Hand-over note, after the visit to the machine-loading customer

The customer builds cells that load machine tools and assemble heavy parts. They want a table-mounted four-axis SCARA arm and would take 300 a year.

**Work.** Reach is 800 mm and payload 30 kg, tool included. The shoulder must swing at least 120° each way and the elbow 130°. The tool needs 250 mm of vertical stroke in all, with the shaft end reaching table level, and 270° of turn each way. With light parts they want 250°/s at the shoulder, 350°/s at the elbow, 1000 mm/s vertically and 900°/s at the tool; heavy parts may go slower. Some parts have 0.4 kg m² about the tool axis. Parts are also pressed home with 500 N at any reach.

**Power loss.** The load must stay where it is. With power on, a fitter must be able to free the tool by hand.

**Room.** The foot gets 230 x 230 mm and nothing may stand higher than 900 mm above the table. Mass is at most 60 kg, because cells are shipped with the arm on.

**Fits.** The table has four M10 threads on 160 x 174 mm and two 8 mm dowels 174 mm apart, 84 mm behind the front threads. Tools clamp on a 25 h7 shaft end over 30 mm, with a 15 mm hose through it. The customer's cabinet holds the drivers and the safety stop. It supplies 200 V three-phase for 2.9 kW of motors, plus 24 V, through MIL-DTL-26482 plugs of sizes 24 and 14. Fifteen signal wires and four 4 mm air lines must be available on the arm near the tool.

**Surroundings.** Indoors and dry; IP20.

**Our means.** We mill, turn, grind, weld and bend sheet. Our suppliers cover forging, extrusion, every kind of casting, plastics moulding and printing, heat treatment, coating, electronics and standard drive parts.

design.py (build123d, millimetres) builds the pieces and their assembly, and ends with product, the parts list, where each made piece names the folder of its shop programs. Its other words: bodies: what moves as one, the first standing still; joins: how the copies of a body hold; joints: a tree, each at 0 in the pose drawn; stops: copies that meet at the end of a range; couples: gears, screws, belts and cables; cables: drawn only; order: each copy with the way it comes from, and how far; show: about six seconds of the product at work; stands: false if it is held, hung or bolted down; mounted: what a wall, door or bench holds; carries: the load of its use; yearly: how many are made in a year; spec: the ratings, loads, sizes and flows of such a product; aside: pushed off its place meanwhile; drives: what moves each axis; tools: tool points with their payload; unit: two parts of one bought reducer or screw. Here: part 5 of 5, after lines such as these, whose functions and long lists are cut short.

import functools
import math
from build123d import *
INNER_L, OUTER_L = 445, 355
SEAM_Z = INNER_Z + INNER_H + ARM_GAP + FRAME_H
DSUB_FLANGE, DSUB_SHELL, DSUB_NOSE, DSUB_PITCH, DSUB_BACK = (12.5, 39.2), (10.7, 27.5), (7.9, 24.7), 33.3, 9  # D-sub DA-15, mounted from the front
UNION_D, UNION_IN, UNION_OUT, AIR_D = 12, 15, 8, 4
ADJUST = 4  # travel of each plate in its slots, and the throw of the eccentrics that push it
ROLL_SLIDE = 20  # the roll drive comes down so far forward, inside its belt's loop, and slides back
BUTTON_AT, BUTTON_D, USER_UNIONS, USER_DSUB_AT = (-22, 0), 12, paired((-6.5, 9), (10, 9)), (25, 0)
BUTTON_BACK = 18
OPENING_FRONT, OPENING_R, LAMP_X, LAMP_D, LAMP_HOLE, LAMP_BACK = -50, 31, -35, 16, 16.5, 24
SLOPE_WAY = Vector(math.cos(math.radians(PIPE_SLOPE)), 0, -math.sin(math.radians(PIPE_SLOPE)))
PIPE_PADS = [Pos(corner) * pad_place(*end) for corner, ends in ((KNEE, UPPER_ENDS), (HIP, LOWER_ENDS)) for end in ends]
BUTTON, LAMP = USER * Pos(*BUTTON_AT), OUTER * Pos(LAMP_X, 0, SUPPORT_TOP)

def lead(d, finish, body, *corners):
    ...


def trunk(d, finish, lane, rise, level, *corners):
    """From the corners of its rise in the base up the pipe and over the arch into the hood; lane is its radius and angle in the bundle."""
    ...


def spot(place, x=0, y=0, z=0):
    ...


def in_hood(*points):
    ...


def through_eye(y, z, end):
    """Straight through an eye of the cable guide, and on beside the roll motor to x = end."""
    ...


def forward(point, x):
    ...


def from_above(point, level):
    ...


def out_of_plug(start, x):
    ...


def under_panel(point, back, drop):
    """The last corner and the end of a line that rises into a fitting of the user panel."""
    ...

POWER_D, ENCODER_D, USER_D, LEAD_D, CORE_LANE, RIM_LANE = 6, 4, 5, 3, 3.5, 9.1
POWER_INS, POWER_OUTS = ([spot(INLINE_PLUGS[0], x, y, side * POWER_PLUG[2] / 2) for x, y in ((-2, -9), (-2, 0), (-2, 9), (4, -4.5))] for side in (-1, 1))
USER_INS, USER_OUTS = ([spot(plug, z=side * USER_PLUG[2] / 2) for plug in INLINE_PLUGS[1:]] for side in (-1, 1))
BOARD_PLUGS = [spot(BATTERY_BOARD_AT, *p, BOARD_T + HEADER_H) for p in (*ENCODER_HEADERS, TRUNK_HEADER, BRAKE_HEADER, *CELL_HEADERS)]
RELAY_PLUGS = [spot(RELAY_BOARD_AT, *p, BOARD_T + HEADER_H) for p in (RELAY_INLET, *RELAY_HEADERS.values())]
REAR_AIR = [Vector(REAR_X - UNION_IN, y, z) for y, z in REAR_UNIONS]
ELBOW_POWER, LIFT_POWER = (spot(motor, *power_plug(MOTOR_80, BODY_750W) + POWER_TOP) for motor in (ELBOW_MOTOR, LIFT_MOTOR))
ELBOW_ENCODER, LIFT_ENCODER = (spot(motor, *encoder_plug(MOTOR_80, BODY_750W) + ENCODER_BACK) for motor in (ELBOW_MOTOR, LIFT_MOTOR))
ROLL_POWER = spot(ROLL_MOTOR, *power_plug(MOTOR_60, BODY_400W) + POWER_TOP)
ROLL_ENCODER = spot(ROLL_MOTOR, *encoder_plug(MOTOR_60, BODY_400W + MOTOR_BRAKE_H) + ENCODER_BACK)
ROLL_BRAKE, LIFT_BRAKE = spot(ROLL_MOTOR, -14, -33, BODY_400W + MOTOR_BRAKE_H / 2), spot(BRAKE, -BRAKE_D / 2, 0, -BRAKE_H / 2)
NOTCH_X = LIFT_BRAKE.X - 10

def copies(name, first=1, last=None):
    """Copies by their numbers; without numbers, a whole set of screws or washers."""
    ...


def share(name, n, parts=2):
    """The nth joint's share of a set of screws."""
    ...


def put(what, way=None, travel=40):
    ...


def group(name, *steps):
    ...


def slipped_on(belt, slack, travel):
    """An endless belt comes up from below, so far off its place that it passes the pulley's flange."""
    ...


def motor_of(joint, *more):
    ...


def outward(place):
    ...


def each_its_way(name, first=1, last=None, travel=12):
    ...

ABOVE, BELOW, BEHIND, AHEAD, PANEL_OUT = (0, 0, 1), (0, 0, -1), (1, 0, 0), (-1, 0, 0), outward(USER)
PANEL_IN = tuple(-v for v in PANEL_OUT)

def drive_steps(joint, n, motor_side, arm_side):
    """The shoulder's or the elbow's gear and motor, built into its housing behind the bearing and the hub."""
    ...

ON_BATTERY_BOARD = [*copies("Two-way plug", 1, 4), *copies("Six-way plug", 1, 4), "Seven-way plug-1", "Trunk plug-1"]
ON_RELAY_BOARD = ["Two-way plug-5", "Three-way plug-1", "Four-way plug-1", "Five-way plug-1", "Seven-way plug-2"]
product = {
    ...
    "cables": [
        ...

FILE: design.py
        trunk(POWER_D, "orange plastic", (CORE_LANE, -60), out_of_plug(POWER_OUTS[0], 71), 111, *through_eye(41.3, 104.5, -66), *from_above(ROLL_POWER, 101)),
        trunk(POWER_D, "orange plastic", (CORE_LANE, 60), out_of_plug(POWER_OUTS[1], 71), 111, *through_eye(47.7, 105, -130), *from_above(LIFT_POWER, 103)),
        trunk(ENCODER_D, "green plastic", (RIM_LANE, -160), forward(BOARD_PLUGS[1], 65), 114, *in_hood((39, 22, 114)), *forward(ELBOW_ENCODER, 39 - INNER_L)[::-1]),
        trunk(ENCODER_D, "green plastic", (RIM_LANE, 160), forward(BOARD_PLUGS[2], 65), 115, *in_hood((-6, 28, 119)), *through_eye(41.8, 117, -62), *forward(ROLL_ENCODER, ROLL_ENCODER.X + 7)[::-1]),
        trunk(ENCODER_D, "green plastic", (RIM_LANE, 120), forward(BOARD_PLUGS[3], 60), 115, *through_eye(41, 111, -120), *forward(LIFT_ENCODER, LIFT_ENCODER.X + 12)[::-1]),
        trunk(ENCODER_D, "grey plastic", (RIM_LANE, -120), forward(BOARD_PLUGS[5], 73), 110, *through_eye(-47.5, 105, -70), *in_hood((-135, -50, 60), (-225, -46, 56)), *from_above(RELAY_PLUGS[0], 56)),
        trunk(USER_D, "grey plastic", (RIM_LANE, 0), out_of_plug(USER_OUTS[0], 76), 109, *through_eye(-41, 112, -105), *forward(USER_INS[1], USER_INS[1].X + 6)[::-1]),
        lead(USER_D, "grey plastic", "outer arm", *forward(USER_OUTS[1], USER_OUTS[1].X - 8), *under_panel(USER_DSUB_AT, DSUB_BACK, 19)),
        *[trunk(AIR_D, "#3c78d2 plastic", (RIM_LANE, side * 40), forward(start, x), 115, *through_eye(side * 46.5, 117, -130), *in_hood((-165, side * 40, 113)), *under_panel(union, UNION_IN, 14))
          for side, start, x, union in ((-1, REAR_AIR[2], 78, USER_UNIONS[3]), (1, REAR_AIR[1], 72, USER_UNIONS[2]))],
        *[trunk(AIR_D, "#3c78d2 plastic", (RIM_LANE, side * 80), forward(start, x), 115, *through_eye(side * 48, 112, -130), *in_hood((-165, side * 42, 108), (-200, side * 33, 100)), *under_panel(union, UNION_IN, 15))
          for side, start, x, union in ((-1, REAR_AIR[0], 72, USER_UNIONS[1]), (1, REAR_AIR[3], 78, USER_UNIONS[0]))],
        lead(LEAD_D, "grey plastic", "outer arm", *from_above(RELAY_PLUGS[1], 59)[::-1], *under_panel(BUTTON_AT, BUTTON_BACK, 15)),
        lead(LEAD_D, "grey plastic", "outer arm", *from_above(RELAY_PLUGS[2], 65)[::-1], *in_hood((-220, -43, 85)), *through_eye(-41, 106.5, -150)[::-1], spot(LAMP, 0, -LAMP_D / 2, 1 - LAMP_BACK)),
        lead(LEAD_D, "grey plastic", "outer arm", *from_above(RELAY_PLUGS[3], 74)[::-1], *in_hood((-217, -44, 74), (-130, -44, 74)), *forward(ROLL_BRAKE, ROLL_BRAKE.X - 10)[::-1]),
        lead(LEAD_D, "grey plastic", "outer arm", *from_above(RELAY_PLUGS[4], 47)[::-1], (NOTCH_X, -3, SEAM_Z + 47), *forward(LIFT_BRAKE, NOTCH_X)[::-1]),
    ],
    "order": [
        put("Base-1"), put("Dowel-1", ABOVE, 15),
        group("shoulder", put("Top plate-1"), put("Output seal-1", ABOVE),
              put(["Shoulder bearing outer ring-1", "Shoulder bearing inner ring-1"], ABOVE, 25), put(copies("Outer ring screw"), ABOVE),
              put("Shoulder hub-1", ABOVE, 55), put(copies("Inner ring screw"), ABOVE, 20), *drive_steps("Shoulder", 1, BELOW, ABOVE)),
        put("@shoulder", ABOVE, 200), put(copies("Top plate screw"), ABOVE, 50), put(copies("Stop block", 1, 2), ABOVE, 15), put(copies("Stop block screw"), ABOVE, 30),
        group("inner arm", put("Inner arm-1"), put("Shoulder stop bolt-1", BELOW, 25), put("Shoulder buffer-1", BELOW, 12), put("Stop bar-1", ABOVE, 15), put(copies("Stop bar screw"), ABOVE, 25)),
        put("@inner arm", ABOVE, 20), put(copies("Shoulder hub washer"), ABOVE, 70), put(copies("Shoulder hub screw"), ABOVE, 90),
        group("outer arm", put("Outer arm-1"), put(copies("Elbow stop bolt"), BELOW, 30), put(copies("Elbow buffer", 1, 2), BELOW, 10), put("Output seal-2", BELOW, 20),
              put(["Bearing outer ring-1", "Bearing inner ring-1"], BELOW), put(copies("Bearing screw"), BELOW), put("Output hub-1", BELOW), *drive_steps("Elbow", 2, ABOVE, BELOW),
              put(copies("Earth tag", 2, 3), ABOVE, 10), put(copies("Earth washer", 2, 3), ABOVE, 10), put(copies("Arm earth screw", 1, 2), ABOVE, 15),
              put(["Spline nut ring-1", "Spline nut-1"], ABOVE, 110), put(copies("Spline nut screw"), ABOVE, 70), put("Spline pulley-1", ABOVE, 50), put(share("Pulley screw", 1), ABOVE),
              # All three belts go into the open, empty tray on the idler, the lower two carried by its pulleys' flanges. The idler comes down forward
              # of its place, so that the roll belt's slack loop drops over the spline pulley in plain view; the motor belt's loop is laid along its lane
              group("idler", put("Idler housing-1"),
                    group("idler shaft", put("Idler shaft-1"), put(["Idler bearing outer ring-1", "Idler bearing inner ring-1"], ABOVE), put("Idler spacer-1", ABOVE, 30),
                          put(["Idler bearing outer ring-2", "Idler bearing inner ring-2"], ABOVE, 15), put("Shaft circlip-1", ABOVE, 6)),
                    put("@idler shaft", ABOVE, 80), put("Bore circlip-1", ABOVE, 6),
                    put("Idler plate-1", BELOW, 70), put(copies("Idler housing screw"), ABOVE, 20), put("Lift belt-1", BELOW, 60), put("Idler key-1", BEHIND, 8), put("Idler pinion-1", BELOW, 45),
                    slipped_on("Roll belt-1", 25, 40),
                    group("idler wheel", put("Idler wheel-1"), put("Roll motor belt-1", ABOVE, 20)), put("@idler wheel", BELOW, 20), put("Idler washer-1", BELOW, 8), put("Idler end screw-1", BELOW, 20)),
              {"put": ["@idler"], "path": [[-ADJUST, 0, 0], [0, 0, 70]]},
              group("roll drive", put(["Roll gearbox-1", "Roll gearbox input-1", "Roll gearbox output-1"]), put("Roll motor plate-1", BELOW), put(copies("Gearbox screw"), BELOW, 15),
                    put("Roll key-2", BEHIND, 8), put("Roll pulley-1", BELOW, 30), *each_its_way("Pulley set screw", travel=8),
                    group("roll motor", put(motor_of("Roll", "brake")), put("Roll key-1", BEHIND, 8)), put("@roll motor", ABOVE), put(copies("Roll motor screw"), ABOVE, 110)),
              {"put": ["@roll drive"], "path": [[-ROLL_SLIDE, 0, 0], [0, 0, 70]]},
              put(copies("Plate washer", 1, 4), ABOVE, 10), put(copies("Plate screw", 1, 4), ABOVE, 20), put(copies("Roll plate washer"), ABOVE, 80), put(copies("Roll plate screw"), ABOVE, 80),
              put(copies("Eccentric", 1, 2) + copies("Eccentric", 5, 6), ABOVE), put(copies("Eccentric screw", 1, 2) + copies("Eccentric screw", 5), ABOVE),  # both roll belts are set now
              group("lift brake", put("Lift motor plate-1"), put(["Lift brake-1", "Lift brake disc-1"], BELOW, 15), put(copies("Brake screw"), BELOW, 35)),
              put("@lift brake", ABOVE, 50),  # the lift belt's free end is bent up out of its way, and then laid in through the gap, which is open at the top
              group("lift motor", put(motor_of("Lift")), put("Lift spacer-1", BELOW), put("Lift key-1", BEHIND, 8), put("Lift pulley-1", BELOW), put("Lift brake hub-1", BELOW, 15),
                    put("End washer-3", BELOW, 10), put("Shaft end screw-3", BELOW, 20)),
              put("@lift motor", ABOVE, 50), put(copies("Lift motor screw"), ABOVE, 90),

              group("quill", put("Nut plate-1"), put(["Screw nut ring-1", "Screw nut-1", "Quill-1"], ABOVE, 280), put(copies("Screw nut screw"), ABOVE, 20),
                    put("Screw pulley-1", BELOW, 270), put(share("Pulley screw", 2), BELOW, 20)),
              put("@quill", ABOVE, 280), put(copies("Nut plate screw"), ABOVE, 20),
              put(copies("Plate washer", 5), ABOVE, 10), put(copies("Plate screw", 5), ABOVE, 20), put(copies("Eccentric", 3, 4), ABOVE, 15), put(copies("Eccentric screw", 3, 4), ABOVE, 25),
              put(copies("Long standoff", 1, 4), ABOVE, 10),
              group("relay board", put("Relay board-1"), put(ON_RELAY_BOARD, ABOVE, 10)),
              put("@relay board", ABOVE, 20), put(share("Board screw", 2), ABOVE, 10),
              group("support", put("Conduit support-1"), put("Cable guide-1", BEHIND, 8), put(copies("Guide screw"), BEHIND, 10),
                    put(["Lamp-1", "Lamp lens-1"], ABOVE, 30), put("Lamp nut-1", BELOW, 25), put("Conduit fitting-2", ABOVE, 15), put("Conduit nut-1", BELOW, 15),
                    *[put(copy, AHEAD, 12) for copy in ("Earth washer-7", "Earth tag-5", "Earth washer-5", "Arm earth screw-3")]),
              put("@support", ABOVE, 140), put(copies("Support screw"), ABOVE, 20)),
        put("@outer arm", ABOVE, 15), put(copies("Hub washer"), BELOW, 70), put(copies("Hub screw"), BELOW, 90),
        put("Arm cover-1", ABOVE, 10), put(share("Cover screw", 1, 3), ABOVE, 12), put(copies("Arm cover", 2, 3), BELOW, 10), put(copies("Cover screw", 5), BELOW, 12),
        group("rear panel", put("Rear panel-1"), put(["Power socket-1", "Signal socket-1", "User socket-1"], BEHIND, 20), put(copies("Socket screw") + copies("Jack post", 1, 2), BEHIND, 10),
              *[put([f"Air union-{n}", f"Air union collar-{n}"], BEHIND, 20) for n in range(1, 5)], put(copies("Air union nut", 1, 4), AHEAD, 20),
              put("Earth tag-1", AHEAD, 10), put("Earth washer-1", AHEAD, 10), put("Earth screw-1", AHEAD, 10), put("Battery clip-1", AHEAD, 10), put(copies("Clip screw"), AHEAD, 10),
              put(copies("Encoder battery", 1, 4), AHEAD, 15), put(copies("Short standoff", 1, 4), AHEAD, 10),
              group("battery board", put("Battery board-1"), put(ON_BATTERY_BOARD, AHEAD, 10)),
              put("@battery board", AHEAD, 15), put(share("Board screw", 1), AHEAD, 10)),
        {"put": ["Power plug-1"], "path": [[0, -15, 0], [60, 0, 0]]}, put("User plug-1", BEHIND, 60), put("@rear panel", BEHIND, 30), put("Outlet plate-1", BEHIND, 10), put(copies("Rear panel screw"), BEHIND, 12),
        group("riser", put("Bracket-1"),
              group("pipe", put("Upper elbow-1"), *[put(f"Insert-{n}", outward(PIPE_PADS[n - 1]), 8) for n in (1, 2)], put("Pipe nipple-1", ABOVE, 15), put("Middle pipe-1", tuple(SLOPE_WAY), 15),
                    put("Lower elbow-1", tuple(SLOPE_WAY), 15), *[put(f"Insert-{n}", outward(PIPE_PADS[n - 1]), 8) for n in (3, 4)], put("Lower pipe-1", BELOW, 15), put("Outlet elbow-1", BELOW, 15)),
              put("@pipe", BEHIND, 60), *each_its_way("Pipe washer", travel=4), *each_its_way("Pipe screw"), put("Conduit fitting-1", ABOVE, 15)),
        put("@riser", BEHIND, 60), put(copies("Bracket screw"), ABOVE, 15), put(copies("Outlet washer"), BEHIND, 4), put(copies("Outlet screw"), BEHIND, 12),
        put("User plug-2", ABOVE, 20), group("hood", put("Hood-1"), put("Turret ring-1", ABOVE, 10), put(copies("Panel insert", 1, 4), PANEL_OUT, 8)),
        put("@hood", ABOVE, 260), put(copies("Hood washer", 1, 4), ABOVE, 140), put(copies("Hood screw"), ABOVE, 140),
        group("user panel", put("User panel-1"), put("User socket-2", PANEL_OUT, 15), put(copies("Jack post", 3, 4), PANEL_OUT, 10),
              *[put([f"Air union-{n}", f"Air union collar-{n}"], PANEL_OUT, 20) for n in range(5, 9)], put(copies("Air union nut", 5, 8), PANEL_IN, 20),
              put(["Brake button-1", "Brake button cap-1"], PANEL_OUT, 25), put("Brake button nut-1", PANEL_IN, 20),
              *[put(copy, PANEL_IN, 20) for copy in ("Earth washer-6", "Earth tag-4", "Earth washer-4", "Earth screw-2")]),
        put("@user panel", PANEL_OUT, 25), put(copies("User panel screw"), PANEL_OUT, 12),
        put("Bumper-3", ABOVE), put("Collar-2", ABOVE, 20), {**put("Snap ring-2", ABOVE, 10), "aside": {"Collar-2": [0, 0, -3]}},
        put("Nose cover-1", BELOW, 200), put(copies("Nose cover screw"), BELOW, 12),
        put("Bumper-1", BELOW, 60), put("Collar-1", BELOW, 45), {**put("Snap ring-1", BELOW, 35), "aside": {"Collar-1": [0, 0, 3]}}, put("Bumper-2", BELOW, 35),
        *each_its_way("Collar screw", travel=6),
    ],
    "show": [{"move": {"shoulder": 30, "elbow": 75, "lift": 90}, "seconds": 1}, {"move": {"lift": -110}, "seconds": 0.6}, {"move": {"lift": 90}, "seconds": 0.6},
             {"move": {"shoulder": -45, "elbow": -70, "roll": 270}, "seconds": 1.6}, {"move": {"lift": -110}, "seconds": 0.6}, {"move": {"lift": 90}, "seconds": 0.6},
             {"move": {"shoulder": 0, "elbow": 0, "lift": 0, "roll": 0}, "seconds": 1}],
    "stands": False,
    "mounted": ["Base-1"],
    "spec": {"grams": 52000,
             "volts": 200, "watts": 2900, "ip": 20},
}
